**Wafer flipper and aligner with lift, for a 200 mm wafer sorter**

**Who and why**
- Makers of wafer sorters need to centre wafers, turn the notch to a set angle and turn wafers over. One robot serves it all.
- One wafer must be able to align while another is turned over.
- 40 a year. A premium product: clean handling comes before price.

**Wafer**
- SEMI M1, 200 mm, 0.725 mm thick, notched.
- Nothing may touch it more than 3 mm in from the rim.

**Targets**
- Centre within 0.5 mm and set the notch within 0.1°, in 12 s at most.
- Accept a wafer laid 3 mm off centre on the aligner.
- Turn a wafer over in 3 s.
- Let the robot enter the flipper with a height error of ±1 mm.
- Keep hold of a wafer being turned if air or power fails.
- Parts that touch the wafer can be changed without opening a housing.

**Room and mass**
- 420 wide, 420 deep, 450 mm high; under 18 kg.
- Robot hand-over between 150 and 400 mm above the deck.
- A 50 N sideways push at the top, as in wiping down, moves it less than 0.5 mm.

**Sorter interfaces**
- Deck: two M8, 252 mm apart; 41.5 mm in front of them two M6, 165 mm apart; a third M6 on the centre line, 131 mm further forward.
- Deck opening for a 9-way D-sub, 10.5 mm behind the M8 line and 15 mm left of centre. A 25-way D-sub plugs in at the rear.
- 24 V DC, 2 A at most at each plug. Air at 6 bar by 8 mm tube.

**Surroundings**
- Clean room, 5 to 40 °C, 30 to 65% humidity, wiped with alcohol. The sorter's enclosure guards people.

# The design

**What the wafer asks for**

A wafer weighs π × 100² × 0.725 mm³ × 2.33 g/cm³ = 53 g, or 0.5 N. Strength is hardly the problem. Clean contact at the rim, a grip that fails shut and room for two wafers at once are.

**1. Two stations that overlap in plan**

Aligning and flipping at the same time needs two wafer places. Set fully one behind the other, the flipping wafer (radius 100) and the turning chuck (107) put their axes at least 207 mm apart. With 102 mm behind and 159 mm in front, that is 468 mm deep, against 420 allowed. Side by side, the 364 mm flipper and the 244 mm lift are too wide.

So I nest them. The chuck's axis stands 104 mm in front of the flip axis, and its wafer reaches in between the flipper's towers. These are 230 mm apart, and the chuck's blocks pass their edges by nearly 19 mm. The flip axis is 347 mm up, so a turning rim comes down to 247 mm; the raised lift ends at 196 mm.

**2. A grip that closes by spring**

Air that closes the jaws would drop the wafer when a hose bursts. Here air only opens them, and a spring closes them. A latching valve keeps its state without current.

- Each head has an upper and a lower jaw, each moving 3 mm. Both move, so the wafer stays on the flip axis and comes back at the same height.
- A piston of 16 mm bore drives a slotted wedge, 5 mm of piston to 3 mm of jaw.
- Spring rate: 70,000 × 1.5⁴ / (8 × 12.5³ × 4.5) = 5.0 N/mm. On a wafer it is pressed 9 mm short: 45 N. The wedge makes that 75 N, or 38 N a jaw without friction. I count on 20 N a jaw, to be tested.
- Four jaws at 20 N and a friction of 0.15 hold 12 N, against 0.5 N of weight.
- Air at 6 bar gives 121 N, against 68 N of spring with the jaws open.
- A wafer stops the jaws after 2.72 mm. Bore, wedge and slides have room for 3.6 mm, so play and wear don't take the spring off the wafer.

The spindle itself is the cylinder, which keeps the head short. A rotary elbow at its tail brings the air.

**3. One motor for both heads**

Two motors could fall out of step and twist the wafer. One stepper drives a cross shaft, and a belt in each tower drives a head. Ratios of 2:1 and 4:1 turn half the motor's 0.26 N m into 1 N m. The 8 mm shaft carries 0.125 N m over 215 mm to the far side and twists 0.05°, a quarter of that at the head. A clamp coupling joins its halves, so the heads can be phased on a gauge wafer. Rubber-sleeved stops stand 4° beyond each level position.

**4. Centring without vacuum**

A vacuum chuck would touch the middle of the back. Instead, four PEEK blocks with ramps of 45° and 69° centre the wafer as it sinks. The pocket leaves 0.15 mm radially. With the blocks at 30° to the width, that is 0.15 / sin 30° = 0.3 mm in the depth direction. A 10 mm light band at the rim then reads notch and remaining offset during one turn, unless the notch lies wholly or partly over a block, which hides it. The chuck starts each wafer from its zero. If the notch is hidden, the control raises the wafer, turns the empty chuck by 9 to 30°, to where the final angle also clears the fingers whichever block hid the notch, lowers the wafer and reads again. The encoder has 8192 steps, 0.044° each.

**5. Getting lift and chuck past each other**

Four fingers outside the disc carry the wafer over a 29 mm stroke. Down, they lie 3 mm below the disc; up, the blocks pass 2 mm under them. The chuck turns only at these two ends. A Tr8 × 2 screw drives the lift and locks itself, so it needs no brake.

The price: if a block would end in a finger's path, the lift rises, the empty chuck turns, and the wafer is lowered and turned again.

**6. A frame that stays square**

Each upright is 20 mm thick and 106 mm wide. Under 50 N at the top it bends 50 × 387³ / (3 × 69,000 × 70,700) = 0.20 mm if it stands alone. A gusset screwed to it 70 mm up brings that nearer to 0.11 mm. The gussets also carry the drive cover.

**Making 40 sets a year**

Forty sets don't repay casting or moulding tools.

- *Frame, housings, jaws, sensor post:* 6061 aluminium, milled, with pockets open to the cutter. Bearing housings are turned.
- *Spindles, spacers:* 303 stainless, turned. Pistons: aluminium bronze, turned.
- *Wedges, slides, guides:* 420 stainless, hardened and ground, because they slide under load.
- *Everything that touches the wafer:* PEEK, milled.
- *Jaw bars, chuck disc:* G10 laminate, cut from plate, with sealed edges.
- *Covers:* 0.91 mm 304 sheet, cut, bent where needed and polished. The towers' outer panels are 1.9 mm 5052 aluminium, laser-cut.

**Bought**

Steppers, belts, pulleys, sealed bearings, miniature rail, valve, air fittings, encoder, light-band sensor, forks, Hall sensors, plugs and stainless fasteners.

**Order of assembly**

1. Dowel and bolt uprights and gussets to the base.
2. Fit the bearing cartridges with their spindles. Push slides, wedge, guide, cap, spring and piston into each nose as one unit.
3. Fit board, motor, valve block and plug. Lay the motor belt round its pulleys, push the cross shaft through, then fit tower belts and idlers.
4. Fit the jaws, clamp a steel gauge wafer in both heads and tighten the coupling. Teach the jaw sensors.
5. Close hoods, panels and drive cover.
6. Build the aligner's deck with motors, rail, lift and side walls; set it and the sensor post on the plate.
7. Lower the top plate with the chuck spindle through its pulley; fit covers, disc, blocks, carriers and fingers.
8. Level the aligner and teach the robot.

**Against the brief**

- *Room:* met at rest, 364 × 365 × 403 mm of 420 × 420 × 450; a centred wafer being turned reaches up to 447 mm, but one lying 4.1 mm off in depth, which the pads allow, 451 mm. Their ramps must start nearer the rim.
- *Mass:* estimated at 15 kg; to be weighed.
- *Hand-over heights:* met, 192 mm on the raised lift and 344 mm on the open jaws, within 150 to 400 mm.
- *Aligning while flipping:* met, 51 mm between raised fingers and turning rim.
- *Contact:* met. The blocks' ledge reaches 2 mm in, 2.2 mm with the offset, of 3 mm allowed; pads and fingers fall away inward.
- *Centring:* 0.3 mm for a wafer of exactly 200 mm, with the blocks set to a gauge disc; to be tested with the smallest wafers, which have more play. At 199.8 mm that is (0.15 + 0.1) / sin 30° = 0.5 mm, with nothing left for the setting of the blocks, so this stays open: the buyer still has to say whether the robot can take out the offset that the light band reads. If not, the blocks must move nearer to 45°.
- *Notch angle:* resolution is 0.044°. An offset of 0.3 mm shifts the notch by 0.17°, against 0.1° allowed, so the control must correct for it; accuracy to be tested.
- *Aligning time:* four lift strokes at 1.45 s and turns of 1.7, 0.5 and 1.2 s make 9.2 s for a split move. A hidden notch adds a second reading of 1.7 s, which makes 10.9 s; to be tested.
- *3 mm off centre:* the mouths take it, 3.6 mm at the blocks and 4.5 mm at the fingers; sliding home to be tested.
- *Flip time:* 1 s at full speed plus ramps and gripping, about 2 s; to be tested.
- *Robot height error:* (3 − 0.725) / 2 = ±1.1 mm at nominal sizes; to be tested, since 0.1 mm is little for tolerances.
- *Loss of air or power:* met by spring and latching valve, 12 N against 0.5 N of weight. The flip has no brake and relies on balanced heads.
- *50 N push:* 0.20 mm of bending in the upright at most, of 0.5 mm; tilting at the base's two M8 bolts to be worked out, joints to be tested.
- *Supply:* 45 W estimated for both stations is 1.9 A; to be measured.
- *Deck, plugs, air:* met: M8 252 mm apart; M6 165 mm apart and 41.5 mm in front, the third 131 mm further; 9-way plug 10.5 mm behind and 15 mm left; 25-way plug and 8 mm inlet at the rear.
- *Changing contact parts:* met, all are screwed on outside the housings, but the jaw sensors must be taught again after a change of pads.
- *Climate:* to be tested, above all motor heat at 40 °C. So are wiping with alcohol and the particles shed.
- *Cost:* not costed.

Weak spots: "clamped" and "empty" lie only about 0.4 V apart at the jaw sensors, so each jaw is taught singly. If drift from 5 to 40 °C can close that gap, which I have to work out before release, the shut jaws need sensors of their own. A new motor belt means phasing the heads again. Lift screw and rail need grease yearly.

The second reading needs no part of its own, only lift, chuck and light band in another order. I won't release the aligner until its control finds a notch over any block.

design.py (build123d, millimetres) builds the pieces and their assembly, and ends with product, the parts list, where each made piece names the folder of its shop programs. Its other words: bodies: what moves as one, the first standing still; joins: how the copies of a body hold; joints: a tree, each at 0 in the pose drawn; stops: copies that meet at the end of a range; loops: pins that close a linkage; couples: gears, screws, belts and cables; springs: their two ends; order: each copy with the way it comes from, and how far; show: about six seconds of the product at work; stands: false if it is held, hung or bolted down; mounted: what a wall, door or bench holds; part_of: the larger machine; yearly: how many are made in a year; spec: the ratings, loads, sizes and flows of such a product; drives: what moves each axis; tools: tool points with their payload; harnesses: wires and cables with their ends, holds and runs, cut to length. Part 1 of 5:

FILE: design.py
"""Wafer flipper and edge-contact aligner with lift, for 200 mm wafers."""

import math
from collections import namedtuple

from build123d import *


Ring = namedtuple("Ring", "bore outside width")
Stepper = namedtuple("Stepper", "side holes corner front shaft lead")  # hole pitch, corner and thread depth, front cap, shaft's length, a lead's diameter
Pulley = namedtuple("Pulley", "teeth bore flange hub hub_l screw")
DSub = namedtuple("DSub", "pins flange locks shell back")
Liner = namedtuple("Liner", "bore outside flange")
Wave = namedtuple("Wave", "bore outside sheet fitted free newtons")
Size = namedtuple("Size", "x y z")

# ---------------------------------------------------------------- standards
WAFER_D = 200  # SEMI M1 wafer, 0.725 thick
WAFER_R = WAFER_D / 2
POCKET_PLAY = 0.15  # a side, round the wafer
SHEET = 0.91
SHEET_BEND = 1
SEAM = 0.3  # between a cover and what it meets
FIT = 0.04  # running play, taken off the shaft
PRESS, RING_PRESS = 0.02, 0.01  # by which seats are tight: of dowels, and of outer rings
SLIP = 0.03  # by which the sockets for a pair of dowels are reamed over
EDGE, LEAD_IN = 0.5, 0.3  # broken edges, and the mouths of seats
RELIEF_W, RELIEF_SINK = 1.5, 0.75  # of threads with a pitch of 1: width and depth
PITCH = {2: 0.4, 2.5: 0.45, 3: 0.5, 4: 0.7, 5: 0.8, 6: 1}
CLEAR = {2: 2.4, 2.5: 2.9, 3: 3.4, 4: 4.5, 5: 5.5, 6: 6.6, 8: 9}
COUNTERBORE = {2.5: 5, 3: 6, 4: 8, 5: 10, 6: 12, 8: 15}
SINK = 2.24  # an ISO 10642 head, in diameters
CAP_HEAD = {2: (3.8, 1.5), 2.5: (4.5, 2), 3: (5.5, 2.5), 4: (7, 3), 5: (8.5, 4), 6: (10, 5)}  # diameter, key
LOW_KEY = {2: 1.3, 2.5: 1.5, 3: 2, 4: 2.5}
WASHER, HEX_HEAD, PILLAR = Ring(3.2, 7, 0.5), (5.5, 2), (3.2, 6)  # for M3
WIDE_WASHER = Ring(4.3, 12, 1)  # ISO 7093, for M4
SMALL_WASHER = Ring(2.7, 6, 0.5)  # ISO 7089, for M2.5
LOCK_WASHER = Ring(3.1, 6.2, 0.8)  # DIN 127 B, for M3
SERRATED = {4: Ring(4.3, 7, 0.5), 6: Ring(6.4, 10, 0.7)}  # safety washers, whose ribs cut through anodising
DOWEL_D, DOWEL_L, DOWEL_OUT = 3, 8, 3  # pressed in one piece, it stands so far into the next
DOWEL_SEAT, DOWEL_SOCKET, SOCKET_D = DOWEL_L - DOWEL_OUT + 1, DOWEL_OUT + 0.5, DOWEL_D + SLIP
INSERT, INSERT_FLANGE, INSERT_HOLE, INSERT_SEAT = Ring(2, 3.18, 2.5), (4.2, 0.5), 3.1, (4.4, 0.8)  # knurled and flanged, M2
LINER, SMALL_LINER, LINER_FLANGE, LINER_L = Liner(8, 10, 15), Liner(6, 8, 12), 1, 10  # flanged plastic bushes
B6805, B6804, B6901, B608 = Ring(25, 37, 7), Ring(20, 32, 7), Ring(12, 24, 6), Ring(8, 22, 7)  # ball bearings
RING_SHOULDER, RING_SLIP = 1.5, 0.02  # a preloaded outer ring slides in its seat
HEAD_WAVE, CHUCK_WAVE = Wave(30.6, 36.6, 0.4, 1.6, 3.8, 60), Wave(19.6, 23.6, 0.3, 1.3, 3, 35)  # preload washers
BELT_PITCH, BELT_W, BELT_LAND, BELT_BACK, BELT_TOOTH = 2, 6, 0.254, 0.376, 0.7  # round-tooth 2 mm
PULLEY_FACE, PULLEY_FLANGE, PULLEY_HUB = 7, 1, 7
SET_SCREW_L = {3: 4, 4: 5}
PULLEY_L = PULLEY_HUB + 2 * PULLEY_FLANGE + PULLEY_FACE
PULLEY_MID = PULLEY_HUB + PULLEY_FLANGE + PULLEY_FACE / 2
NEMA17, NEMA14 = Stepper(42.3, 31, 4.5, 8, 24, 1.2), Stepper(35, 26, 4, 7, 22, 1.1)
MOTOR_L, MOTOR_PILOT, MOTOR_SHAFT, MOTOR_FLAT, MOTOR_LEADS = 34, 22, 5, 0.5, 12
LEAD_PITCH = 1.05  # of a motor's leads, in diameters
DSUB25, DSUB9 = DSub(25, 53, 47.04, 39, 41.3), DSub(9, 30.8, 25, 16.9, 19.3)  # IEC 60807-3
DSUB_BACK, DSUB_SLANT, DSUB_PLAY = 10.7, 10, 0.6  # height and flank angle of the rear shell, and its play a side in the window
DSUB_FLANGE, DSUB_PITCH, DSUB_CUPS = 1, (2.77, 2.84), 8
G18, G18_PITCH, G18_CORE, INLET_DEPTH = 9.73, 0.907, 8.8, 7.5  # G1/8 thread
INLET_TUBE, INLET_STUB, INLET_FLATS, INLET_L, INLET_COLLAR = 8, 6, 14, 18.5, 15
AIR_BAR, HOSE_D, COLLAR_SLEEVE, COLLAR_H = 6, 4, 4.5, 2.5
HOSE_SOCKET, HOSE_COLLAR = 12.5, 8  # of the 4 mm push-in fittings
STUD_FLATS, STUD_L = 8, 4  # of the M5 fittings
TEE_D, TEE_AXIS, TEE_ARM = 10.5, 12, 16
THROTTLE_D, THROTTLE_L, THROTTLE_LUG, THROTTLE_HOLES = 9, 32, 4, [(-7, 7.5), (7, 7.5)]
NEEDLE_D, NEEDLE_PITCH, NEEDLE_THREAD, NEEDLE_BOSS = 4, 0.35, 9, 12
FORK, FORK_HOLES, FORK_EAR = Size(13.4, 6, 12), 14, 2.5
SADDLE, SADDLE_FLOOR, SADDLE_GAP = Size(9.5, 16, 6), 2, 7
BOARD_T, BOARD_LIFT, BOARD_INSET, BOARD_CORNER = 1.6, 5, 4, 2

# ---------------------------------------------------------------- flipper frame
BASE_T = 16
TOWER_X = 115  # inner faces
TOWER_W = 67
FLIP_Z = 347
TOWER_H = FLIP_Z - BASE_T
UPRIGHT_R = 53
UPRIGHT_T = 20
HOOD_R, HOOD_LIP, HOOD_CHAMFER = 56, 15.5, 2.5
HOOD_REBATE = UPRIGHT_R + 0.1
HOOD_WALL, HOOD_BOSS, HOOD_SINK = 6, 7, 13
HOOD_SCREW_X, HOOD_SCREW_Y = 46, (-25, -165, -305)
HOOD_SCREWS = [(x, y) for y in HOOD_SCREW_Y for x in (-HOOD_SCREW_X, HOOD_SCREW_X)]
PANEL_T = 1.9
PANEL_AT = TOWER_W - PANEL_T
PANEL_STEP = 10  # from a hood screw to its panel screw
PANEL_SCREWS = [(x, y - PANEL_STEP) for x, y in HOOD_SCREWS]
TOE_X, TOE_Y = 139, -75.5
LEDGE_X, LEDGE_Y = 164, 101
DECK_BOLTS = [(-126, -64.5), (126, -64.5)]  # M8 into the sorter's deck
SADDLE_AT, SADDLE_TURN = (0, 93), 25
SPARE_HOLE = (-46.5, 95)
UPRIGHT_BOLTS, UPRIGHT_DOWELS = (-42, -16, 16, 42), (-29, 29)
GUSSET_T, GUSSET_W, GUSSET_Y, GUSSET_BOLTS = 24, 66, 15, (18, 38)
GUSSET_X = TOWER_X - GUSSET_T / 2
GUSSET_SCREWS, GUSSET_SINK, BASE_SINK = [(-12, 86), (12, 86)], 6, 7.5
DUCT_Z, HOSE_Z = 30, 47  # lined ways into a tower for its wires and its hose, under the cross shaft
BASE_TIES = [(-68, -7), (60, -5)]
FLIPPER_EARTH, EARTH_FACE, EARTH_SINK = (-83, 30), 12, 0.2  # the earth lead's ring lies on a bare spot face in the base
TOWER_TIES = [(-30, y) for y in (-270, -175, -80)]  # beside the belt
SENSOR_PAIR = (-28, 220, UPRIGHT_T + 6)  # the plugs of a tower's sensors: across the tower, over the floor and outward
JAW_SENSOR_AT, JAW_SENSOR_D, JAW_SENSOR_PITCH, JAW_SENSOR_L, JAW_SENSOR_THREAD = (-9, -30), 5, 0.5, 25, 8  # behind the lower jaw's magnet
JAW_SENSOR_NUT = (7, 2.5)  # across flats, height
THROTTLE_AT, THROTTLE_LIFT = (3, -197), 30  # its posts stand within the belt's loop

# ---------------------------------------------------------------- drive box
BOX_FRONT, BOX_BACK, BOX_H = -28, 51, 80
BOX_X = TOWER_X - 2 * SEAM
BOX_TOP = BASE_T + BOX_H
BOX_SCREWS = (-4, 26)
SONAR_AT = (18.5, 30.5)
BUSH_D, BUSH_H, BUSH_THREAD, BUSH_L = 22, 2.5, 16, 8
BUSH_HOLE = BUSH_THREAD + 0.3
BUSH_ROUND, BUSH_DISH, BUSH_SINK = 1.5, 16, 1
BUSH_NECK = 14.7
SONAR_D, SONAR_L = 12, 40
PORT_X, PLUG_Z, INLET_Z = -47.5, 79, 27
PLUG_WINDOW, INLET_HOLE = (57, 15, 1), 18
BRACKET_T = 8
PLUG_BRACKET, PLUG_BRACKET_BOLTS, PLUG_TIES = (66, 76), (-24, 24), [(-22, 38), (22, 38)]
PLUG_Y = BOX_BACK - SHEET - SEAM
MANIFOLD_W, MANIFOLD_FRONT, MANIFOLD_BACK, MANIFOLD_H, MANIFOLD_AT = 22, -29, 11.5, 24, 20  # about the valve's supply port
GALLERY_Z, GALLERY_PLUG, PORT_DEPTH = INLET_Z - BASE_T, 4, 5.5
FEED_D, GALLERY_D, BRANCH_D, VALVE_BORE = 3, 2.5, 2.2, 1.6
VALVE_PORT, VALVE_SCREWS, VALVE_FOOT = -8, (-13.5, 5.5), 8
EXHAUST_PORT, EXHAUST_Z, SIDE_BRANCH = -4, 18, MANIFOLD_W / 2
TEE_PORT, GAUGE_PORT, GAUGE_L, MANIFOLD_BOLTS = -22, -13, 16, [(-6.5, -23), (6.5, -4)]
FLIPPER_BOARD, FLIPPER_BOARD_AT = (60, 58), (-5, 11)

# ---------------------------------------------------------------- flip drive
SHAFT_D, SHAFT_Z, SHAFT_FLAT = 8, 73, 0.5
SHAFT_GAP = 8  # between the halves of the cross shaft: with the coupling slid aside, a new motor belt passes here
COUPLING, COUPLING_SLIT, COUPLING_SCREW_Y, COUPLING_SEAT, COUPLING_SCREWS = Ring(SHAFT_D, 24, 35), 1, 7.5, 3.5, (-13.5, -6.5, 6.5, 13.5)
FLIP_MOTOR_X, FLIP_MOTOR_Y, MOTOR_CENTRES = 61, 26, 39.5
FLIP_MOTOR_Z = SHAFT_Z - math.sqrt(MOTOR_CENTRES**2 - FLIP_MOTOR_Y**2)
MOTOR_BRACKET_W, MOTOR_BRACKET_H, MOTOR_BRACKET_BOLTS, MOTOR_TIE = 44, 50, (-8, 8), 33
TENSION = 1.5  # length of a motor's slots
MOTOR_PULLEY = Pulley(20, 5, 16, 16, PULLEY_HUB, 3)
SHAFT_PULLEY = Pulley(40, 8, 28, 18, PULLEY_HUB, 4)
FOOT_PULLEY = Pulley(20, 8, 16, 16, PULLEY_HUB, 3)
HEAD_PULLEY = Pulley(80, 25, 55, 36, 2, 4)
FIRST_STAGE_AT = BRACKET_T + 1  # hubs of the first stage's pulleys, from the motor's face
HEAD_PULLEY_AT = 28  # its hub, from the tower's inner face
BELT_AT = HEAD_PULLEY_AT + HEAD_PULLEY.hub_l + PULLEY_FLANGE + PULLEY_FACE / 2
FOOT_PULLEY_AT = BELT_AT - PULLEY_MID
SHAFT_END = TOWER_X + FOOT_PULLEY_AT + PULLEY_L
SHAFT_L = SHAFT_END - SHAFT_GAP / 2
SHAFT_SPACER = (SHAFT_D + 0.1, 12, FOOT_PULLEY_AT - UPRIGHT_T)
IDLER_X, IDLER_Y, ECCENTRICITY = 22.5, -130, 6  # it tightens belts from 649.5 to 651.4 long
ECCENTRIC_D, TOMMY_D, TOMMY_L = 23, 4, 8
ECCENTRIC_FOOT = BELT_AT - B6804.width / 2 - UPRIGHT_T
IDLER_END = BELT_AT + B6804.width / 2
IDLER_AT, IDLER_SCREW = (IDLER_X, IDLER_Y), (IDLER_X, IDLER_Y + ECCENTRICITY)
FLAG_R, FLAG_W = 37.5, 10  # it darkens its fork from 8 degrees before the level position to beyond the stop
DOG_R, DOG_W, DOG_T = 42, 10, 1.9
STOP_R, STOP_SLEEVE, STOP_HEAD, STOP_THREAD = 38.5, Ring(5, 9, 10), (9, 4), 8
OVERTRAVEL = 4  # degrees from each level position to its stop; the dog's keyed bore may take 2 of them
STOP_ANGLE = OVERTRAVEL + math.degrees(math.asin((DOG_W + STOP_SLEEVE.outside) / 2 / STOP_R))
STAY_Y, STAY_W, STAY_H, STAY_L, STAY_LEG, STAY_GRIP = -44, 24, 14, 44, 30, 18
STAY_FORK = FOOT_PULLEY_AT + PULLEY_L + SHEET / 2 - UPRIGHT_T
STAY_SCREWS = [(-7.5, -10), (7.5, -10)]

# ---------------------------------------------------------------- gripper head; lengths run outward from the guide's seat on the spindle
NOSE_AT = 1.5  # depth of the seat's groove across the nose, whose face is flush with the tower's inner face
NOSE_D, NOSE_T = 44, 4
CARTRIDGE_D, CARTRIDGE_FLANGE, CARTRIDGE_PCD, CARTRIDGE_FLAT = 45, 66, 56, 25
FRONT_BEARING, BEARING_GAP, SPACER_D = 5, 4, 28
REAR_BEARING = FRONT_BEARING + B6805.width + BEARING_GAP
CARTRIDGE_L = 2 * B6805.width + BEARING_GAP
CARTRIDGE = (B6805, HEAD_WAVE, CARTRIDGE_D - FIT, UPRIGHT_T - NOSE_AT - FRONT_BEARING, CARTRIDGE_FLANGE, CARTRIDGE_L)
BEARING_SPACER = (B6805.bore + 0.1, SPACER_D, BEARING_GAP)
DOG_AT = HEAD_PULLEY_AT - NOSE_AT - DOG_T
PULLEY_SPACER = (B6805.bore + 0.1, SPACER_D, DOG_AT - REAR_BEARING - B6805.width)
SPINDLE_L, LOCK_NUT_T = 42.5, 4
SPINDLE_FLATS, SPINDLE_FLATS_L, KEYED_PLAY = 23, 18.5, 0.3
FLAG_AT = FOOT_PULLEY_AT + PULLEY_L - NOSE_AT
BORE_D, ROD_D, ROD_THREAD, PISTON_THREAD = 16, 6, 6, 7.5
CAP_D, CAP_L, CAP_BOSS, CAP_MOUTH = 21, 13.5, 4, 2
BORE_MOUTH, BORE_CONE = 17, (16.5, 18.5)  # the seal passes clear of the vent and up a cone
VENT_D, VENT_AT, VENT_W, VENT_SINK = 2, 15, 2.4, 1.5
PISTON_STROKE, JAW_STROKE = 5, 3  # until the pads of empty jaws meet
PISTON_ROOM = 6  # bore, wedge and slides have room for more, so that tolerance, play and wear never take the spring off the wafer
JAW_ROOM = PISTON_ROOM * JAW_STROKE / PISTON_STROKE
PISTON_AT = CAP_L + CAP_BOSS
PISTON_NECK, PISTON_NECK_D, PISTON_T, PISTON_LAND, PISTON_SLOT = 9, 10.6, 5.5, 1.2, (1.6, 1)  # the neck centres the spring, 0.8 clear of the bore
BORE_END = PISTON_AT + PISTON_NECK + PISTON_T + PISTON_ROOM
BORE_RELIEF = 16.6  # the hone runs out in it
SEAL_BORE, SEAL_CORD, SEAL_GROOVE, PISTON_ROOT = 12, 2, 2.5, 12.6  # squeezed 15%
SPRING_D, SPRING_WIRE, SPRING_COILS, SPRING_FREE = 14, 1.5, 4.5, 26.5
SPRING_L = CAP_BOSS + PISTON_NECK
UNION_AXIS, UNION_BRANCH, UNION_W, UNION_BEARING, UNION_BEARING_AT = 15, 19, 10, Ring(5, 8, 2), 8.5
UNION_MOUTH = (0, -UNION_BRANCH, SPINDLE_L + UNION_AXIS)
STAY_UNION, STAY_HOSE = NOSE_AT + SPINDLE_L + UNION_AXIS - UPRIGHT_T, 7
STAY_PLAY, STAY_FLOOR = 0.5, 8  # the elbow floats in its fork, and its release collar can be pressed there
WEDGE_T, WEDGE_H, WEDGE_TIP, WEDGE_ROOT, WEDGE_RUN_OUT, ROD_RELIEF = 2.5, 18, -5.6, 5.7, 6, (3, 1.5)
PIN_D, PIN_L, PIN_Y, PIN_AT = 2.5, 6, 6.5, 3
GUIDE_W, GUIDE_L, GUIDE_T, GUIDE_BEVEL = 20, 38, 7, 0.6
GREASE_D, GREASE_HOLES = 1.6, [(-7, -4.5), (7, -4.5)]
GUIDE_WAY, GUIDE_FLOOR, GUIDE_WINDOW, GUIDE_SCREWS = 10, 2, (7.6, 23, 1.7), (15, 30)
GUIDE_COVER_T, GUIDE_COVER_WEB = 2, 12
GUIDE_FRONT = -GUIDE_T - GUIDE_COVER_T
SLIDE_W, SLIDE_FOOT, SLIDE_LUG = 7, (3.8, 19), (9.3, 5.8)
SLIDE_EAR, SLIDE_FRONT, SLIDE_BACK = (GUIDE_WAY - FIT) / 2, FIT / 2 - GUIDE_T, -FIT / 2 - GUIDE_FLOOR
CAP_SLOTS = [(SLIDE_W + 0.5, SLIDE_LUG[1] + 0.4), (WEDGE_T + 1, WEDGE_RUN_OUT + PISTON_ROOM)]  # width and depth, for the lugs and for the blade
FINGER_END, FINGER_TOP = -16.5, 26
JAW_R, JAW_FLAT, JAW_TOP = 30, 11.5, 34  # heights over the axis, open
JAW_BACK, JAW_CREST, JAW_TIP, JAW_LAND = -2, -13, -31.5, 14
JAW_SCREW_Y, JAW_DOWEL_Y, JAW_WEB = 22, 14, 3
CROTCH_Y, CROTCH_W, CROTCH_FLOOR = WEDGE_H / 2 + JAW_ROOM, WEDGE_T + 0.2, WEDGE_TIP - 0.3
JAW_POCKETS = [(GUIDE_W + 1, GUIDE_L / 2 + JAW_ROOM + 1.4, GUIDE_FRONT - 3), (SLIDE_W + 0.2, FINGER_TOP + 2, FINGER_END)]
MAGNET_D, MAGNET_L, MAGNET_HOLE, MAGNET_SINK = 3, 3, 3.1, 3.2  # glued in each jaw's back, north pole out
MAGNET_AT = (-JAW_SENSOR_AT[0], -JAW_SENSOR_AT[1])  # on the sensor's axis when its jaw is below and open
BAR_T, BAR_IN, BAR_W = 4, 84, 15.5
BAR_SCREW_X, BAR_SCREWS = 92, (-17, -7, 7, 17)
PAD_ANGLE, PAD_W, PAD_IN, PAD_OUT = 29, 14, -4, 8.5  # radial sizes from the wafer's rim
PAD_H, PAD_BASE, PAD_RAMP = 6, 3, (2, 3.6)
PAD_LAND = (4.25, 4.5)  # heights inside and at the ramp's foot: a wafer's rim between the lands keeps the pads 0.56 apart
PAD_LIP, TOOTH_W, TOOTH_END, TOOTH_R = 1.5, 3.6, 4, 1
PAD_SCREWS = [(5.5, -3), (5.5, 3)]
NOTCH_PLAY = 0.4
NOTCH_END, NOTCH_W, NOTCH_FLOOR, NOTCH_R = TOOTH_END + NOTCH_PLAY, TOOTH_W + 2 * NOTCH_PLAY, PAD_BASE - 0.1, TOOTH_R + NOTCH_PLAY

# ---------------------------------------------------------------- aligner; from the chuck's axis and the top of its plate
ALIGNER_Y, ALIGNER_Z = -104, 22
PLATE_T, PLATE_X, PLATE_BACK, PLATE_TIP = 12, 110, 72, -167.5
PLATE_BOLTS = [(-82.5, -2), (82.5, -2), (0, -133)]  # M6 into the sorter's deck
LEVELLERS, LEVELLER_L = [(-95, -2), (95, -2), (0, -146)], 25
CASE_X, CASE_TIP, CASE_BACK, CASE_H = 59, -72.5, 66, 132  # outside of the covers; the front faces lie at 45 degrees
CASE_KNEE = CASE_TIP + CASE_X
KNEE_R, BACK_R = 4, 7
FRONT_SCREW_X, FRONT_SCREW_Z, SIDE_SCREW_Y = 18, 64, -6
COVER_SCREW_Z = (12, FRONT_SCREW_Z)
REAR_SCREW_Y = 40
CHEEK_T, CHEEK_Y, CHEEK_STEP, CHEEK_BOLTS, FRAME_SINK = 8, (-11, 48), (6, 72), (4, 28), 4.5
CHEEK_X = CASE_X - SHEET - CHEEK_T  # inner faces
CHEEK_MID = CHEEK_X + CHEEK_T / 2
CHEEK_DOWELS, TOP_DOWEL_Y, GROOVE, GROOVE_PLAY = (-5, 40), 27, 1, 0.05  # the deck and the rail lie in grooves
DECK_Z, DECK_T, DECK_SCREWS, DECK_SINK = 61, 6, (1, 28), 3.5
DECK_TOP, DECK_X = DECK_Z + DECK_T, CHEEK_X + GROOVE
DECK_WINDOWS = [((-36, -15), (16, 18, 5)), ((-40.5, 14.5), (15, 18, 4))]  # ways for the encoder's and the forks' wires
CHEEK_TIES = [(14, 100), (14, 45), (-3, 32)]
COLUMN_X, COLUMN_W, COLUMN_Y, COLUMN_T, COLUMN_BOLTS, COLUMN_DOWELS = -5, 28, 39, 8, (-10, 0), (-16, 6)
TOP_T, TOP_NOSE = 6, -62
TOP_INSET, TOP_SCREW_X = 1, 53.5  # the rear cover lifts off past the top plate
TOP_SCREWS_Y, TONGUE_SCREW_Y = (14, 40), -57
TOP_SCREWS = [(x, y) for x in (-TOP_SCREW_X, TOP_SCREW_X) for y in TOP_SCREWS_Y] + [(COLUMN_X, COLUMN_Y + COLUMN_T / 2), (0, TONGUE_SCREW_Y)]
ALIGNER_PLUG_AT = (-15, 50)  # under the plate, over a hole in the sorter's deck
ALIGNER_BOARD, ALIGNER_BOARD_AT, ALIGNER_EARTH = (80, 60), (0, 3), (22, 56)

# ---------------------------------------------------------------- chuck
DISC_D, DISC_T, DISC_Z = 184, 2, 148
DISC_TOP = DISC_Z + DISC_T
BLOCK_ANGLES = (30, 150, 210, 330)
BLOCK_W, BLOCK_IN, BLOCK_FOOT, BLOCK_OUT = 6, -7, 3, 7  # radial sizes from the wafer's rim
BLOCK_SEAT, BLOCK_H, BLOCK_KNEE, BLOCK_MOUTH = 9, 16, (2.1, 14.5), 3.6  # 69 and 45 degrees: a wafer laid 4 aside slides home at a friction of 0.35
BLOCK_LEDGE, BLOCK_WALL, BLOCK_FALL = 2, 0.5, 0.2  # the ledge lies within the wafer's edge exclusion
BLOCK_SCREWS = (-4.5, 0.5)
HUB_D, HUB_T, HUB_CROWN, HUB_RIM = 38, 4.5, 18, 3
CHUCK_FLANGE_D, CHUCK_FLANGE_T, CHUCK_PILOT, CHUCK_PIN_R, CHUCK_PIN_L = 36, 5, 12, 12, 6
CHUCK_KEY_ANGLE = -135  # of the spindle's flat and pin: both of the pulley's set screws face the front
HOUSING_Z, HOUSING_D, HOUSING_FLANGE, HOUSING_FLANGE_T, HOUSING_PCD = 111, 32, 52, 4, 42
HOUSING_L = CASE_H + TOP_T + HOUSING_FLANGE_T - HOUSING_Z
CHUCK_SHOULDER, CHUCK_PILOT_H, CHUCK_TAIL_Z, HUB_THREAD = 15.5, DISC_T - 0.3, 69.5, 9  # a new belt passes under the tail
HOUSING = (B6901, CHUCK_WAVE, HOUSING_D - FIT, HOUSING_L - HOUSING_FLANGE_T, HOUSING_FLANGE, HOUSING_L)
CHUCK_SPACER = (B6901.bore + 0.1, CHUCK_SHOULDER, HOUSING_L - 2 * B6901.width)
CHUCK_PULLEY, CHUCK_FLAT, SPIN_MOTOR_Y = Pulley(60, 8, 42, 20, PULLEY_HUB, 4), 0.5, -37.8
ENCODER_Z, ENCODER_D, ENCODER_T, ENCODER_L, ENCODER_GAP = 104, 20.37, 10, 18, 0.5
ENCODER_HUB, ENCODER_SCREW = 15, 4 - ENCODER_L
READER_FACE, READER_SINK, READER_SLOT = ENCODER_D / 2 + ENCODER_GAP, 3.2, 2
READER_OUTLET = (-19.5, -READER_FACE - 6, -ENCODER_T / 2)
READER_SCREWS = [(x, -READER_FACE - 17) for x in (-14, 14)]

# ---------------------------------------------------------------- lift
LIFT_DOWN, LIFT_UP = -17, 12
ARM_T, ARM_Z, ARM_H, ARM_ROOT = 8, 91, 28, 23.5
ARM_OUT, ARM_KNEE_Z, ARM_RISE, ARM_HOLE = 121, 120.5, (89, 128), (72.5, 110, 12)
ARM_SEAT_X, ARM_DOWEL_PITCH, ARM_SCREW_PITCH = 29, 20, 8  # two dowels hold an arm level
ARM_DOWELS, ARM_SCREWS = ([(ARM_SEAT_X, ARM_Z + (ARM_H + side * pitch) / 2) for side in (-1, 1)] for pitch in (ARM_DOWEL_PITCH, ARM_SCREW_PITCH))
ARM_SLOT, ARM_SLOT_Z = ARM_T / 2 + 0.8, ARM_Z + LIFT_DOWN - 1
CARRIER_IN, CARRIER_OUT, CARRIER_ANGLE = 110, 122, 23.5
CARRIER_FLARE, CARRIER_FLARE_ANGLE = 108, 19.5  # its ends widen inward
CARRIER_MID = (CARRIER_IN + CARRIER_OUT) / 2
CARRIER_Z, CARRIER_T, CARRIER_KEY, CARRIER_KEYWAY = 155, 7, 1, ARM_T + 0.05
LIFT_FINGER_T, LIFT_FINGER_IN, LIFT_FINGER_OUT, LIFT_FINGER_SEAT, LIFT_FINGER_MOUTH = 3, -6.5, 22.5, 3.3, 4.5  # radial sizes from the wafer's rim
LIFT_FINGER_RELIEF = 1  # the blocks pass 2 under the raised fingers
BRIDGE_X, BRIDGE_BACK, BRIDGE_LOBE, BRIDGE_ARCH = (-34, 41), 29, (14, 34), 22
LIFT_SCREW_AT, LIFT_SCREW_D, LIFT_SCREW_L, LIFT_LEAD = (28, 22), 8, 65, 2
NUT_FLANGE, NUT_FLANGE_T, NUT_BARREL, NUT_L, NUT_PCD = 22, 3.5, 10.2, 15, 16
RAIL_Z, RAIL_L, RAIL_PITCH, RAIL_W, RAIL_H, RAIL_SINK = 100, 60, 20, 9, 6.5, 3.5
RAIL_SCREWS = (-RAIL_PITCH, 0, RAIL_PITCH)
CARRIAGE_Z, CARRIAGE_H, CARRIAGE_HOLES, CARRIAGE_THREAD, CARRIAGE_WEB = 102, 10, (15, 10), 3, 3.5
VANE_X, VANE_L, VANE_H, VANE_SCREWS = -31.5, 25, 8, (-30, -23)
LIFT_FORK_Y = BRIDGE_BACK + SHEET / 2
LIFT_FORK_Z = (CARRIAGE_Z + LIFT_DOWN - 3, CARRIAGE_Z + LIFT_UP + 3)  # the vane darkens a fork 1 before the buffer
BUFFER_AT, BUFFER_D, BUFFER_SEAT, BUFFER_SINK = (10.5, 24.5), 8, 8.2, 3
LOW_BUFFER, HIGH_BUFFER = ARM_Z + LIFT_DOWN - DECK_TOP + BUFFER_SINK, CASE_H + BUFFER_SINK - ARM_Z - ARM_H - LIFT_UP

# ---------------------------------------------------------------- sensor post; forward from its back, and up
POST_Y, POST_T = -64, 13
COVER_START, COVER_END = POST_T / 2 + SEAM + SHEET / math.sqrt(2), ARM_SLOT - SEAM  # a front cover's x at the post, and y at the slot
POST_D, POST_H, POST_BROW, POST_CHIN = 38, 198, 73.5, 119
POST_THROAT, POST_HEAD, POST_HEAD_Z = 50, 16, 178
POST_TONGUE, POST_BOLTS, POST_DOWELS, POST_FLOOR = 12, (4.5, 20), (12, 28), 4
POST_COVER_SCREWS = [(33.5, 4.5), (69, 123), (13, 126)]
BAY_Z = (9, 104)
POST_DUCT_Z, POST_REBATE = 17, 2.5
POST_DUCT = (0, POST_DUCT_Z, POST_T / 2)
AMPLIFIER, AMPLIFIER_Z, BAY_DEPTH = Size(30, 76, 9.8), 62.5, 10
AMPLIFIER_SCREWS = [(15, -24), (15, 24)]
POST_ANVIL, POST_FACE, BAY_X = CASE_H + TOP_T, POST_T - SHEET, POST_D - AMPLIFIER.x
HEAD_SOCKET, HEAD_SOCKET_AT, SUPPLY_SOCKET, SUPPLY_SOCKET_AT = (7.7, 3, 4.4), 21, (6.5, 3, 4.4), 18
BEAM_AT = WAFER_R + POST_Y
BEAM_HEAD, BEAM_SCREWS, BEAM_SINK = Size(20, 15, 8), [(-6, 11), (6, 11)], 3.5
SENSOR_HOOD_W, SENSOR_CHANNEL, SENSOR_CHANNEL_H = 31.5, 16.5, 6.5
SENSOR_HOOD_SCREWS = [(20, 191), (69, 191)]
PRESENCE, PRESENCE_X, PRESENCE_Z, PRESENCE_SCREWS = Size(24, 5, 13), 39, 8, (-3, 8)

# ---------------------------------------------------------------- the boards' sockets and their nets, from pin 1
HOST = ("MOTOR_24V", "GND", "LOGIC_24V", "GND", "TXD", "RXD", "GND", "RUN")
COILS = ("B2", "B1", "A1", "A2")
FLIPPER_SOCKETS = {
    "J1": HOST,
    "J2": tuple(f"FLIP_{coil}" for coil in COILS),
    "J3": ("GRIP", "+24V", "RELEASE"),
    "J4": ("+24V", "TURNED", "GND", "+24V", "LEFT_JAW", "GND", "+24V", "PRESSURE", "GND"),
    "J5": ("+24V", "HOME", "GND", "+24V", "RIGHT_JAW", "GND"),
    "J6": ("+24V", "WAFER", "GND", None),
}
ALIGNER_SOCKETS = {
    "J1": HOST,
    "J2": tuple(f"SPIN_{coil}" for coil in COILS),
    "J3": tuple(f"LIFT_{coil}" for coil in COILS),
    "J4": ("+24V", "LOW", "GND", "+24V", "HIGH", "GND"),
    "J5": ("+5V", "TRACK_A", "TRACK_B", "INDEX", "GND"),
    "J6": ("+24V", "EDGE", "GND", None),
    "J7": ("+24V", "WAFER", "GND"),
}

UP = (Align.CENTER, Align.CENTER, Align.MIN)
DOWN = (Align.CENTER, Align.CENTER, Align.MAX)
STANDING = (Align.CENTER, Align.MIN)
X, Y, Z = Vector(1, 0, 0), Vector(0, 1, 0), Vector(0, 0, 1)


# ================================================================ features
def outline(*corners):
    """A closed figure of (x, y) or (x, y, corner radius)."""
    area = sum(a[0] * b[1] - b[0] * a[1] for a, b in zip(corners, corners[1:] + corners[:1]))
    with BuildSketch() as figure:
        Polygon(*[c[:2] for c in (corners if area > 0 else corners[::-1])], align=None)
        for x, y, *radius in corners:
            if radius:
                fillet(figure.vertices().sort_by_distance((x, y, 0))[0], radius[0])
    return figure.sketch


def symmetric(*half):
    """The figure whose right half has these corners."""
    return outline(*half, *[(-c[0], *c[1:]) for c in half[::-1] if c[0]])


def arch(radius, drop):
    """A tower's outline: round about the origin, straight below it."""
    with BuildSketch() as figure:
        Circle(radius)
        Rectangle(2 * radius, drop, align=(Align.CENTER, Align.MAX))
    return figure.sketch


def turned(*corners):
    """The half section (radius, z) of a round piece."""
    return Plane.XZ * outline(*corners)


def relief(radius, low):
    """Corners of the groove in which an outside thread ends, from below."""
    return (radius, low), (radius - RELIEF_SINK, low), (radius - RELIEF_SINK, low + RELIEF_W), (radius, low + RELIEF_W)


def facing(way, *points):
    """Places on a face that looks that way."""
    return [Plane(point, z_dir=way).location for point in points]


def level(points, z):
    return [Pos(x, y, z) for x, y in points]


def circle(diameter, z, count=4):
    return [Rot(Z=45 + 360 * k / count) * Pos(diameter / 2, 0, z) for k in range(count)]


def corners(width, depth):
    return [(x * width / 2, y * depth / 2) for x in (-1, 1) for y in (-1, 1)]


def board_holes(size, at=(0, 0)):
    return [(at[0] + x, at[1] + y) for x, y in corners(size[0] - 2 * BOARD_INSET, size[1] - 2 * BOARD_INSET)]


def tapped(size, depth):
    """A blind thread, with its core hole two pitches deeper."""
    Hole(size / 2, depth)
    Hole((size - PITCH[size]) / 2, depth + 2 * PITCH[size])


def counterbored(size, sink, depth=None):
    CounterBoreHole(CLEAR[size] / 2, COUNTERBORE[size] / 2, sink, depth)


def countersunk(size, depth=None):
    CounterSinkHole(CLEAR[size] / 2, SINK * size / 2, depth, 90)


def dsub_back(size, play=0):
    """A D-sub plug's rear shell, or with play its window."""
    high, corner, slant = DSUB_BACK / 2 + play, 3 + play, math.radians(DSUB_SLANT)
    wide = size.back / 2 + play + corner * (1 / math.tan(math.pi / 4 - slant / 2) - 1)
    return symmetric((wide - 2 * high * math.tan(slant), -high, corner), (wide, high, corner))


def dowel_seat():
    Hole((DOWEL_D - PRESS) / 2, DOWEL_SEAT)


def dowel_socket():
    Hole(SOCKET_D / 2, DOWEL_SOCKET)


# ================================================================ flipper frame
def make_flipper_base():
    side = TOWER_X + TOWER_W
    foot = TOWER_X + UPRIGHT_T / 2
    with BuildPart() as base:
        extrude(symmetric((TOWER_X, BOX_FRONT, 8), (TOWER_X, TOE_Y, 8), (TOE_X, TOE_Y, 4), (side, -HOOD_R), (side, HOOD_R),
                          (LEDGE_X, HOOD_R, 10), (LEDGE_X, LEDGE_Y, 4)), BASE_T)
        chamfer(base.edges().group_by(Axis.Z)[-1], EDGE)
        with Locations(*level(DECK_BOLTS, BASE_T)):
            counterbored(8, 9)
        with Locations(*level([SADDLE_AT, *BASE_TIES], BASE_T)):
            tapped(3, 8)
        with Locations((*FLIPPER_EARTH, BASE_T)):
            Hole(EARTH_FACE / 2, EARTH_SINK)
            tapped(3, 8)
        with Locations(*level([SPARE_HOLE], BASE_T)):
            tapped(4, 8)
        with Locations(*level(board_holes(FLIPPER_BOARD, FLIPPER_BOARD_AT), BASE_T)):
            tapped(3, 7)
        with Locations(*level([(x, y) for x in (-foot, foot) for y in UPRIGHT_DOWELS], BASE_T)):
            Hole((5 - PRESS) / 2)
        with Locations(*upright_bolts(0), *gusset_bolts(0)):
            counterbored(6, BASE_SINK)
        with Locations(*bracket_bolts(0)):
            counterbored(4, BASE_SINK)
    return base.part


def upright_bolts(z):
    return facing(-Z, *[(side * (TOWER_X + UPRIGHT_T / 2), y, z) for side in (1, -1) for y in UPRIGHT_BOLTS])


def gusset_bolts(z):
    return facing(-Z, *[(side * GUSSET_X, y, z) for side in (1, -1) for y in GUSSET_BOLTS])


def bracket_bolts(z):
    """Under the motor bracket, the manifold and the plug bracket."""
    return facing(-Z, *[(FLIP_MOTOR_X + BRACKET_T / 2, FLIP_MOTOR_Y + y, z) for y in MOTOR_BRACKET_BOLTS],
                  *[(PORT_X + x, MANIFOLD_AT + y, z) for x, y in MANIFOLD_BOLTS],
                  *[(PORT_X + x, PLUG_Y - BRACKET_T / 2, z) for x in PLUG_BRACKET_BOLTS])


def throttle_place(z):
    """In a tower, with the flow upward."""
    return Pos(*THROTTLE_AT, z) * Rot(Z=90)


def stop_places():
    """On an upright, at both ends of the stop dog's sweep over the top."""
    return [Rot(Z=angle) * Pos(STOP_R, 0, UPRIGHT_T) for angle in (-STOP_ANGLE, 180 + STOP_ANGLE)]


def make_upright():
    """The flip axis is z; the face toward the wafer lies on z = 0."""
    with BuildPart() as upright:
        extrude(arch(UPRIGHT_R, TOWER_H), UPRIGHT_T)
        chamfer(upright.edges().group_by(Axis.Z)[0], EDGE)
        with Locations((0, 0, UPRIGHT_T)):
            CounterSinkHole(CARTRIDGE_D / 2, CARTRIDGE_D / 2 + EDGE, None, 90)
        with Locations((0, SHAFT_Z - FLIP_Z, UPRIGHT_T)):
            CounterBoreHole(B608.outside / 2 - 2, (B608.outside - RING_PRESS) / 2, B608.width)
        with Locations((0, DUCT_Z - FLIP_Z), (0, HOSE_Z - FLIP_Z)):
            Hole(LINER.outside / 2)
        with Locations(*level([(y, z - FLIP_Z) for y, z in GUSSET_SCREWS], UPRIGHT_T)):
            counterbored(5, GUSSET_SINK)
        with Locations((*JAW_SENSOR_AT, UPRIGHT_T)):
            CounterBoreHole(JAW_SENSOR_D / 2, CLEAR[JAW_SENSOR_D] / 2, UPRIGHT_T - JAW_SENSOR_THREAD)  # M5 x 0.5
        with Locations(*level([*HOOD_SCREWS, IDLER_SCREW], UPRIGHT_T), *stop_places()):
            tapped(4, 10)
        with Locations(*circle(CARTRIDGE_PCD, UPRIGHT_T), *level([*TOWER_TIES, *[(x, STAY_Y + y) for x, y in STAY_SCREWS]], UPRIGHT_T),
                       *[throttle_place(UPRIGHT_T) * Pos(hole) for hole in THROTTLE_HOLES]):
            tapped(3, 10)
        with Locations(*facing(-Y, *[(x, -TOWER_H, UPRIGHT_T / 2) for x in UPRIGHT_BOLTS])):
            tapped(6, 14)
        with Locations(*facing(-Y, *[(x, -TOWER_H, UPRIGHT_T / 2) for x in UPRIGHT_DOWELS])):
            Hole((5 + SLIP) / 2, 10)
    return upright.part


def make_tower_hood():
    """Its lip, on z = 0, laps the upright's edge."""
    depth, seat = PANEL_AT - HOOD_LIP, UPRIGHT_T - HOOD_LIP
    wall, boss = HOOD_R - HOOD_WALL, HOOD_SCREW_X - HOOD_BOSS
    ends = [(y + HOOD_BOSS, y - PANEL_STEP - HOOD_BOSS) for y in HOOD_SCREW_Y]
    bosses = [corner for top, low in ends for corner in ((wall, top, 8.5), (boss, top, 2), (boss, low, 2), (wall, low, 8.5))]
    with BuildPart() as hood:
        extrude(arch(HOOD_R, TOWER_H - SEAM), depth)
        chamfer(hood.edges().group_by(Axis.Z)[0].sort_by(Axis.Y)[1:], HOOD_CHAMFER)
        extrude(arch(HOOD_REBATE, TOWER_H), seat, mode=Mode.SUBTRACT)
        with BuildSketch():
            add(symmetric((wall, 0), *bosses[:-2], (boss, HOOD_WALL - TOWER_H, 8.5)))  # the lowest bosses fill the corners
            Circle(wall, arc_size=180, align=None)
        extrude(amount=depth, mode=Mode.SUBTRACT)
        with Locations(*level(HOOD_SCREWS, depth)):
            counterbored(4, HOOD_SINK)
        with Locations(*level(PANEL_SCREWS, depth)):
            tapped(2.5, 8)
    return hood.part


def make_tower_panel():
    with BuildPart() as panel:
        extrude(arch(HOOD_R, TOWER_H - SEAM), PANEL_T)
        with Locations(*level(PANEL_SCREWS, PANEL_T)):
            countersunk(2.5)
    return panel.part


def make_gusset():
    tall = BOX_H - SHEET
    with BuildPart() as gusset:
        with Locations((0, GUSSET_Y)):
            Box(GUSSET_T, GUSSET_W, tall, align=UP)
        with Locations(*facing(X, (0, 0, SHAFT_Z - BASE_T))):
            Hole(SHAFT_D / 2 + 2)
        with Locations(*facing(X, (0, 0, DUCT_Z - BASE_T), (0, 0, HOSE_Z - BASE_T))):
            Hole(LINER.outside / 2)
        with Locations(*facing(X, *[(0, y, z - BASE_T) for y, z in GUSSET_SCREWS])):
            Hole(5 / 2)  # M5 through, so that it serves either tower
        with Locations(*level([(0, y) for y in BOX_SCREWS], tall)):
            tapped(4, 9)
        with Locations(*facing(-Z, *[(0, y, 0) for y in GUSSET_BOLTS])):
            tapped(6, 14)
    return gusset.part


# ================================================================ drive box
def make_box_cover():
    outer, front, back = SHEET_BEND + SHEET, BOX_FRONT + SHEET, BOX_BACK - SHEET
    with BuildPart() as cover:
        extrude(Plane.YZ * outline((BOX_FRONT, SEAM), (front, SEAM), (front, BOX_H - SHEET, SHEET_BEND), (back, BOX_H - SHEET, SHEET_BEND), (back, SEAM),
                                   (BOX_BACK, SEAM), (BOX_BACK, BOX_H, outer), (BOX_FRONT, BOX_H, outer)), BOX_X, both=True)
        with Locations(*level([(x, y) for x in (-GUSSET_X, GUSSET_X) for y in BOX_SCREWS], BOX_H)):
            Hole(CLEAR[4] / 2, 2)
        with Locations((*SONAR_AT, BOX_H)):
            Hole(BUSH_HOLE / 2, 2)
        with BuildSketch(Plane.XZ.offset(-BOX_BACK)):
            with Locations((PORT_X, PLUG_Z - BASE_T)):
                RectangleRounded(*PLUG_WINDOW)
            with Locations((PORT_X, INLET_Z - BASE_T)):
                Circle(INLET_HOLE / 2)
        extrude(amount=SHEET, mode=Mode.SUBTRACT)
    return cover.part


def make_sensor_bush():
    """M16 x 1 outside, M12 x 1 inside."""
    with BuildPart() as bush:
        revolve(turned((SONAR_D / 2, -BUSH_L), (BUSH_THREAD / 2 - EDGE, -BUSH_L), (BUSH_THREAD / 2, EDGE - BUSH_L), (BUSH_THREAD / 2, -RELIEF_W),
                       (BUSH_NECK / 2, -RELIEF_W), (BUSH_NECK / 2, 0), (BUSH_D / 2, 0), (BUSH_D / 2, BUSH_H, BUSH_ROUND),
                       (BUSH_DISH / 2, BUSH_H), (BUSH_DISH / 2, BUSH_H - BUSH_SINK), (SONAR_D / 2, BUSH_H - BUSH_SINK)))
    return bush.part


def make_plug_bracket():
    """The face that takes the plug lies on z = 0."""
    window = dsub_back(DSUB25, DSUB_PLAY)
    with BuildPart() as bracket:
        Box(*PLUG_BRACKET, BRACKET_T, align=(Align.CENTER, Align.MIN, Align.MAX))
        with BuildSketch():
            with Locations((0, PLUG_Z - BASE_T)):
                add(window)  # D-sub 25
                with GridLocations(DSUB25.locks, 1, 2, 1):
                    Circle(3 / 2)
            with Locations((0, INLET_Z - BASE_T)):
                Circle(INLET_HOLE / 2)
            with Locations(*PLUG_TIES):
                Circle(3 / 2)
        extrude(amount=-BRACKET_T, mode=Mode.SUBTRACT)
        with Locations(*facing(-Y, *[(x, 0, -BRACKET_T / 2) for x in PLUG_BRACKET_BOLTS])):
            tapped(4, 8.5)
    return bracket.part


def side_ports():
    """Of the pressure switch and of the exhaust filter."""
    return facing(-X, (-MANIFOLD_W / 2, GAUGE_PORT, GALLERY_Z), (-MANIFOLD_W / 2, EXHAUST_PORT, EXHAUST_Z))


def make_manifold():
    """Inlet to the valve's supply port; its work port to a gallery with the tee and the pressure switch; its exhaust to the filter."""
    front, back = MANIFOLD_FRONT, MANIFOLD_BACK
    with BuildPart() as manifold:
        with Locations((0, (front + back) / 2)):
            Box(MANIFOLD_W, back - front, MANIFOLD_H, align=UP)
        with Locations(*facing(Y, (0, back, GALLERY_Z))):
            Hole(G18 / 2, INLET_DEPTH)
            Hole(G18_CORE / 2, INLET_DEPTH + 1.5)
            Hole(FEED_D / 2, back + 1)
        with Locations(*facing(-Y, (0, front, GALLERY_Z))):
            Hole(3 / 2, GALLERY_PLUG)
            Hole(GALLERY_D / 2, VALVE_PORT - front + 1)
        with Locations(*level([(0, 0), (0, VALVE_PORT)], MANIFOLD_H)):
            Hole(VALVE_BORE / 2, MANIFOLD_H - GALLERY_Z)
        with Locations((0, EXHAUST_PORT, MANIFOLD_H)):
            Hole(VALVE_BORE / 2, MANIFOLD_H - EXHAUST_Z)
        with Locations((0, TEE_PORT, MANIFOLD_H)):
            tapped(5, PORT_DEPTH)
            Hole(BRANCH_D / 2, MANIFOLD_H - GALLERY_Z)
        with Locations(*side_ports()):
            tapped(5, PORT_DEPTH)
            Hole(BRANCH_D / 2, SIDE_BRANCH)
        with Locations(*level([(0, y) for y in VALVE_SCREWS], MANIFOLD_H)):
            tapped(2, 5)
        with Locations(*facing(-Z, *[(x, y, 0) for x, y in MANIFOLD_BOLTS])):
            tapped(4, 8.5)
    return manifold.part


def make_board(size):
    with BuildPart() as board:
        with BuildSketch():
            RectangleRounded(*size, BOARD_CORNER)
            with Locations(*board_holes(size)):
                Circle(3.2 / 2, mode=Mode.SUBTRACT)
        extrude(amount=BOARD_T)
    return board.part


def make_flipper_board():
    return make_board(FLIPPER_BOARD)


def make_aligner_board():
    return make_board(ALIGNER_BOARD)

# ================================================================ flip drive
def make_motor_bracket():
    """The motor's face lies on z = 0; the slots tension its belt."""
    axis = FLIP_MOTOR_Z - BASE_T
    with BuildPart() as bracket:
        Box(MOTOR_BRACKET_W, MOTOR_BRACKET_H, BRACKET_T, align=(Align.CENTER, Align.MIN, Align.MIN))
        with BuildSketch():
            with Locations((0, axis)):
                SlotCenterToCenter(TENSION, MOTOR_PILOT + 0.1, rotation=90)
                with GridLocations(NEMA17.holes, NEMA17.holes, 2, 2):
                    SlotCenterToCenter(TENSION, CLEAR[3], rotation=90)
        extrude(amount=BRACKET_T, mode=Mode.SUBTRACT)
        with Locations(*facing(-Y, *[(x, 0, BRACKET_T / 2) for x in MOTOR_BRACKET_BOLTS])):
            tapped(4, 8.5)
        with Locations(*facing(-X, (-MOTOR_BRACKET_W / 2, MOTOR_TIE, BRACKET_T / 2))):
            tapped(3, 7)  # a saddle keeps the hose off the belt
    return bracket.part


def make_cross_shaft():
    """One half, from the middle of the flipper; its flats take the set screws of the shaft pulley and the foot pulley."""
    with BuildPart() as shaft:
        with Locations((0, 0, SHAFT_END)):
            Cylinder(SHAFT_D / 2, SHAFT_L, align=DOWN)
        chamfer(shaft.edges().filter_by(GeomType.CIRCLE), EDGE)
        with Locations(*[(0, SHAFT_D / 2, hub) for hub in (FLIP_MOTOR_X + FIRST_STAGE_AT, TOWER_X + FOOT_PULLEY_AT)]):
            Box(SHAFT_D, 2 * SHAFT_FLAT, PULLEY_HUB, align=UP, mode=Mode.SUBTRACT)
    return shaft.part


def coupling_screws(x):
    return facing(X, *[(x, COUPLING_SCREW_Y, z) for z in COUPLING_SCREWS])


def make_shaft_coupling():
    """Rigid: two screws draw its slit shut on each half of the cross shaft."""
    bore, outside, length = COUPLING
    with BuildPart() as coupling:
        Cylinder(outside / 2, length)
        chamfer(coupling.edges().filter_by(GeomType.CIRCLE), EDGE)
        Hole(bore / 2)
        Box(COUPLING_SLIT, outside, length, align=(Align.CENTER, Align.MIN, Align.CENTER), mode=Mode.SUBTRACT)
        Box(outside, outside, COUPLING_SLIT, align=(Align.CENTER, Align.MIN, Align.CENTER), mode=Mode.SUBTRACT)
        with Locations(*coupling_screws(outside / 2)):
            counterbored(3, outside / 2 - COUPLING_SEAT, outside / 2)
            Hole(3 / 2)
    return coupling.part


def make_sleeve(bore, outside, length):
    with BuildPart() as sleeve:
        Cylinder(outside / 2, length, align=UP)
        Hole(bore / 2)
    return sleeve.part


def make_shaft_spacer():
    return make_sleeve(*SHAFT_SPACER)


def make_eccentric():
    """Swung about its screw by a tommy pin, through the open panel, it presses the idler on the belt's back."""
    with BuildPart() as eccentric:
        Cylinder(ECCENTRIC_D / 2, ECCENTRIC_FOOT, align=UP)
        Cylinder(B6804.bore / 2, ECCENTRIC_FOOT + B6804.width, align=UP)
        chamfer(eccentric.edges().group_by(Axis.Z)[-1], EDGE)
        with Locations((0, ECCENTRICITY)):
            Hole(CLEAR[4] / 2)
        with Locations((0, -ECCENTRICITY, ECCENTRIC_FOOT + B6804.width)):
            Hole(TOMMY_D / 2, TOMMY_L)
    return eccentric.part


def keyed_bore():
    """It fits the flip spindle's two flats either way round."""
    with BuildSketch() as figure:
        Circle((B6805.bore + KEYED_PLAY) / 2)
        Rectangle(HEAD_PULLEY.hub, SPINDLE_FLATS + KEYED_PLAY, mode=Mode.INTERSECT)
    return figure.sketch


def make_flag():
    with BuildPart() as flag:
        with BuildSketch():
            Circle(HEAD_PULLEY.hub / 2)
            RectangleRounded(FLAG_W, FLAG_R, 1, align=(Align.CENTER, Align.MAX))
            add(keyed_bore(), mode=Mode.SUBTRACT)
        extrude(amount=SHEET)
    return flag.part


def make_stop_dog():
    """Its arm meets a stop sleeve if the head runs past a light fork."""
    with BuildPart() as dog:
        with BuildSketch() as plan:
            Circle(HEAD_PULLEY.hub / 2)
            RectangleRounded(DOG_R, DOG_W, 2, align=(Align.MIN, Align.CENTER))
            fillet(plan.vertices().group_by(Axis.X)[0], 6)
            add(keyed_bore(), mode=Mode.SUBTRACT)
        extrude(amount=DOG_T)
    return dog.part


def make_union_stay():
    """It stands on the upright with z = 0, carries the light fork on y = 0, and is the rotary elbow's loose torque arm."""
    leg = 2 * STAY_UNION - STAY_L
    with BuildPart() as stay:
        extrude(Plane.YZ * outline((-STAY_H, 0), (0, 0), (0, leg), (STAY_LEG, leg), (STAY_LEG, STAY_L), (-STAY_H, STAY_L)), STAY_W / 2, both=True)
        with Locations((0, STAY_FLOOR, STAY_UNION)):
            Box(UNION_W + 2 * STAY_PLAY, STAY_LEG, STAY_L, align=(Align.CENTER, Align.MIN, Align.CENTER), mode=Mode.SUBTRACT)
        with Locations((0, 0, leg)):
            Box(STAY_HOSE, 2 * STAY_H, STAY_L, align=UP, mode=Mode.SUBTRACT)  # the hose rises in this open channel
        with Locations(*facing(Y, *[(side * FORK_HOLES / 2, 0, STAY_FORK) for side in (-1, 1)])):
            tapped(2, 4.5)
        with Locations(*level(STAY_SCREWS, STAY_L)):
            counterbored(3, STAY_L - STAY_GRIP)
    return stay.part


# ================================================================ gripper head
def make_flanged_housing(bearing, wave, spigot, spigot_l, flange, length, screw_circle):
    """The bearing at the flange is pressed against the shoulder; the other slides, preloaded by a wave washer."""
    tight, loose, shoulder = (bearing.outside - RING_PRESS) / 2, (bearing.outside + RING_SLIP) / 2, bearing.outside / 2 - RING_SHOULDER
    low, high = bearing.width + wave.fitted, length - bearing.width
    with BuildPart() as housing:
        revolve(turned((loose, 0), (spigot / 2 - EDGE, 0), (spigot / 2, EDGE), (spigot / 2, spigot_l), (flange / 2, spigot_l), (flange / 2, length),
                       (tight, length), (tight, high), (shoulder, high), (shoulder, low), (loose, low)))
        rims = housing.edges().filter_by(GeomType.CIRCLE).group_by(Axis.Z)
        chamfer([rims[end].sort_by(SortBy.RADIUS)[0] for end in (0, -1)], LEAD_IN)
        with Locations(*circle(screw_circle, length)):
            countersunk(3)
    return housing.part


def make_bearing_cartridge():
    housing = make_flanged_housing(*CARTRIDGE, CARTRIDGE_PCD)
    with BuildPart() as cartridge:
        add(housing)
        split(bisect_by=Plane((0, -CARTRIDGE_FLAT, 0), z_dir=Y))  # room for the jaw sensor's nut
    return cartridge.part
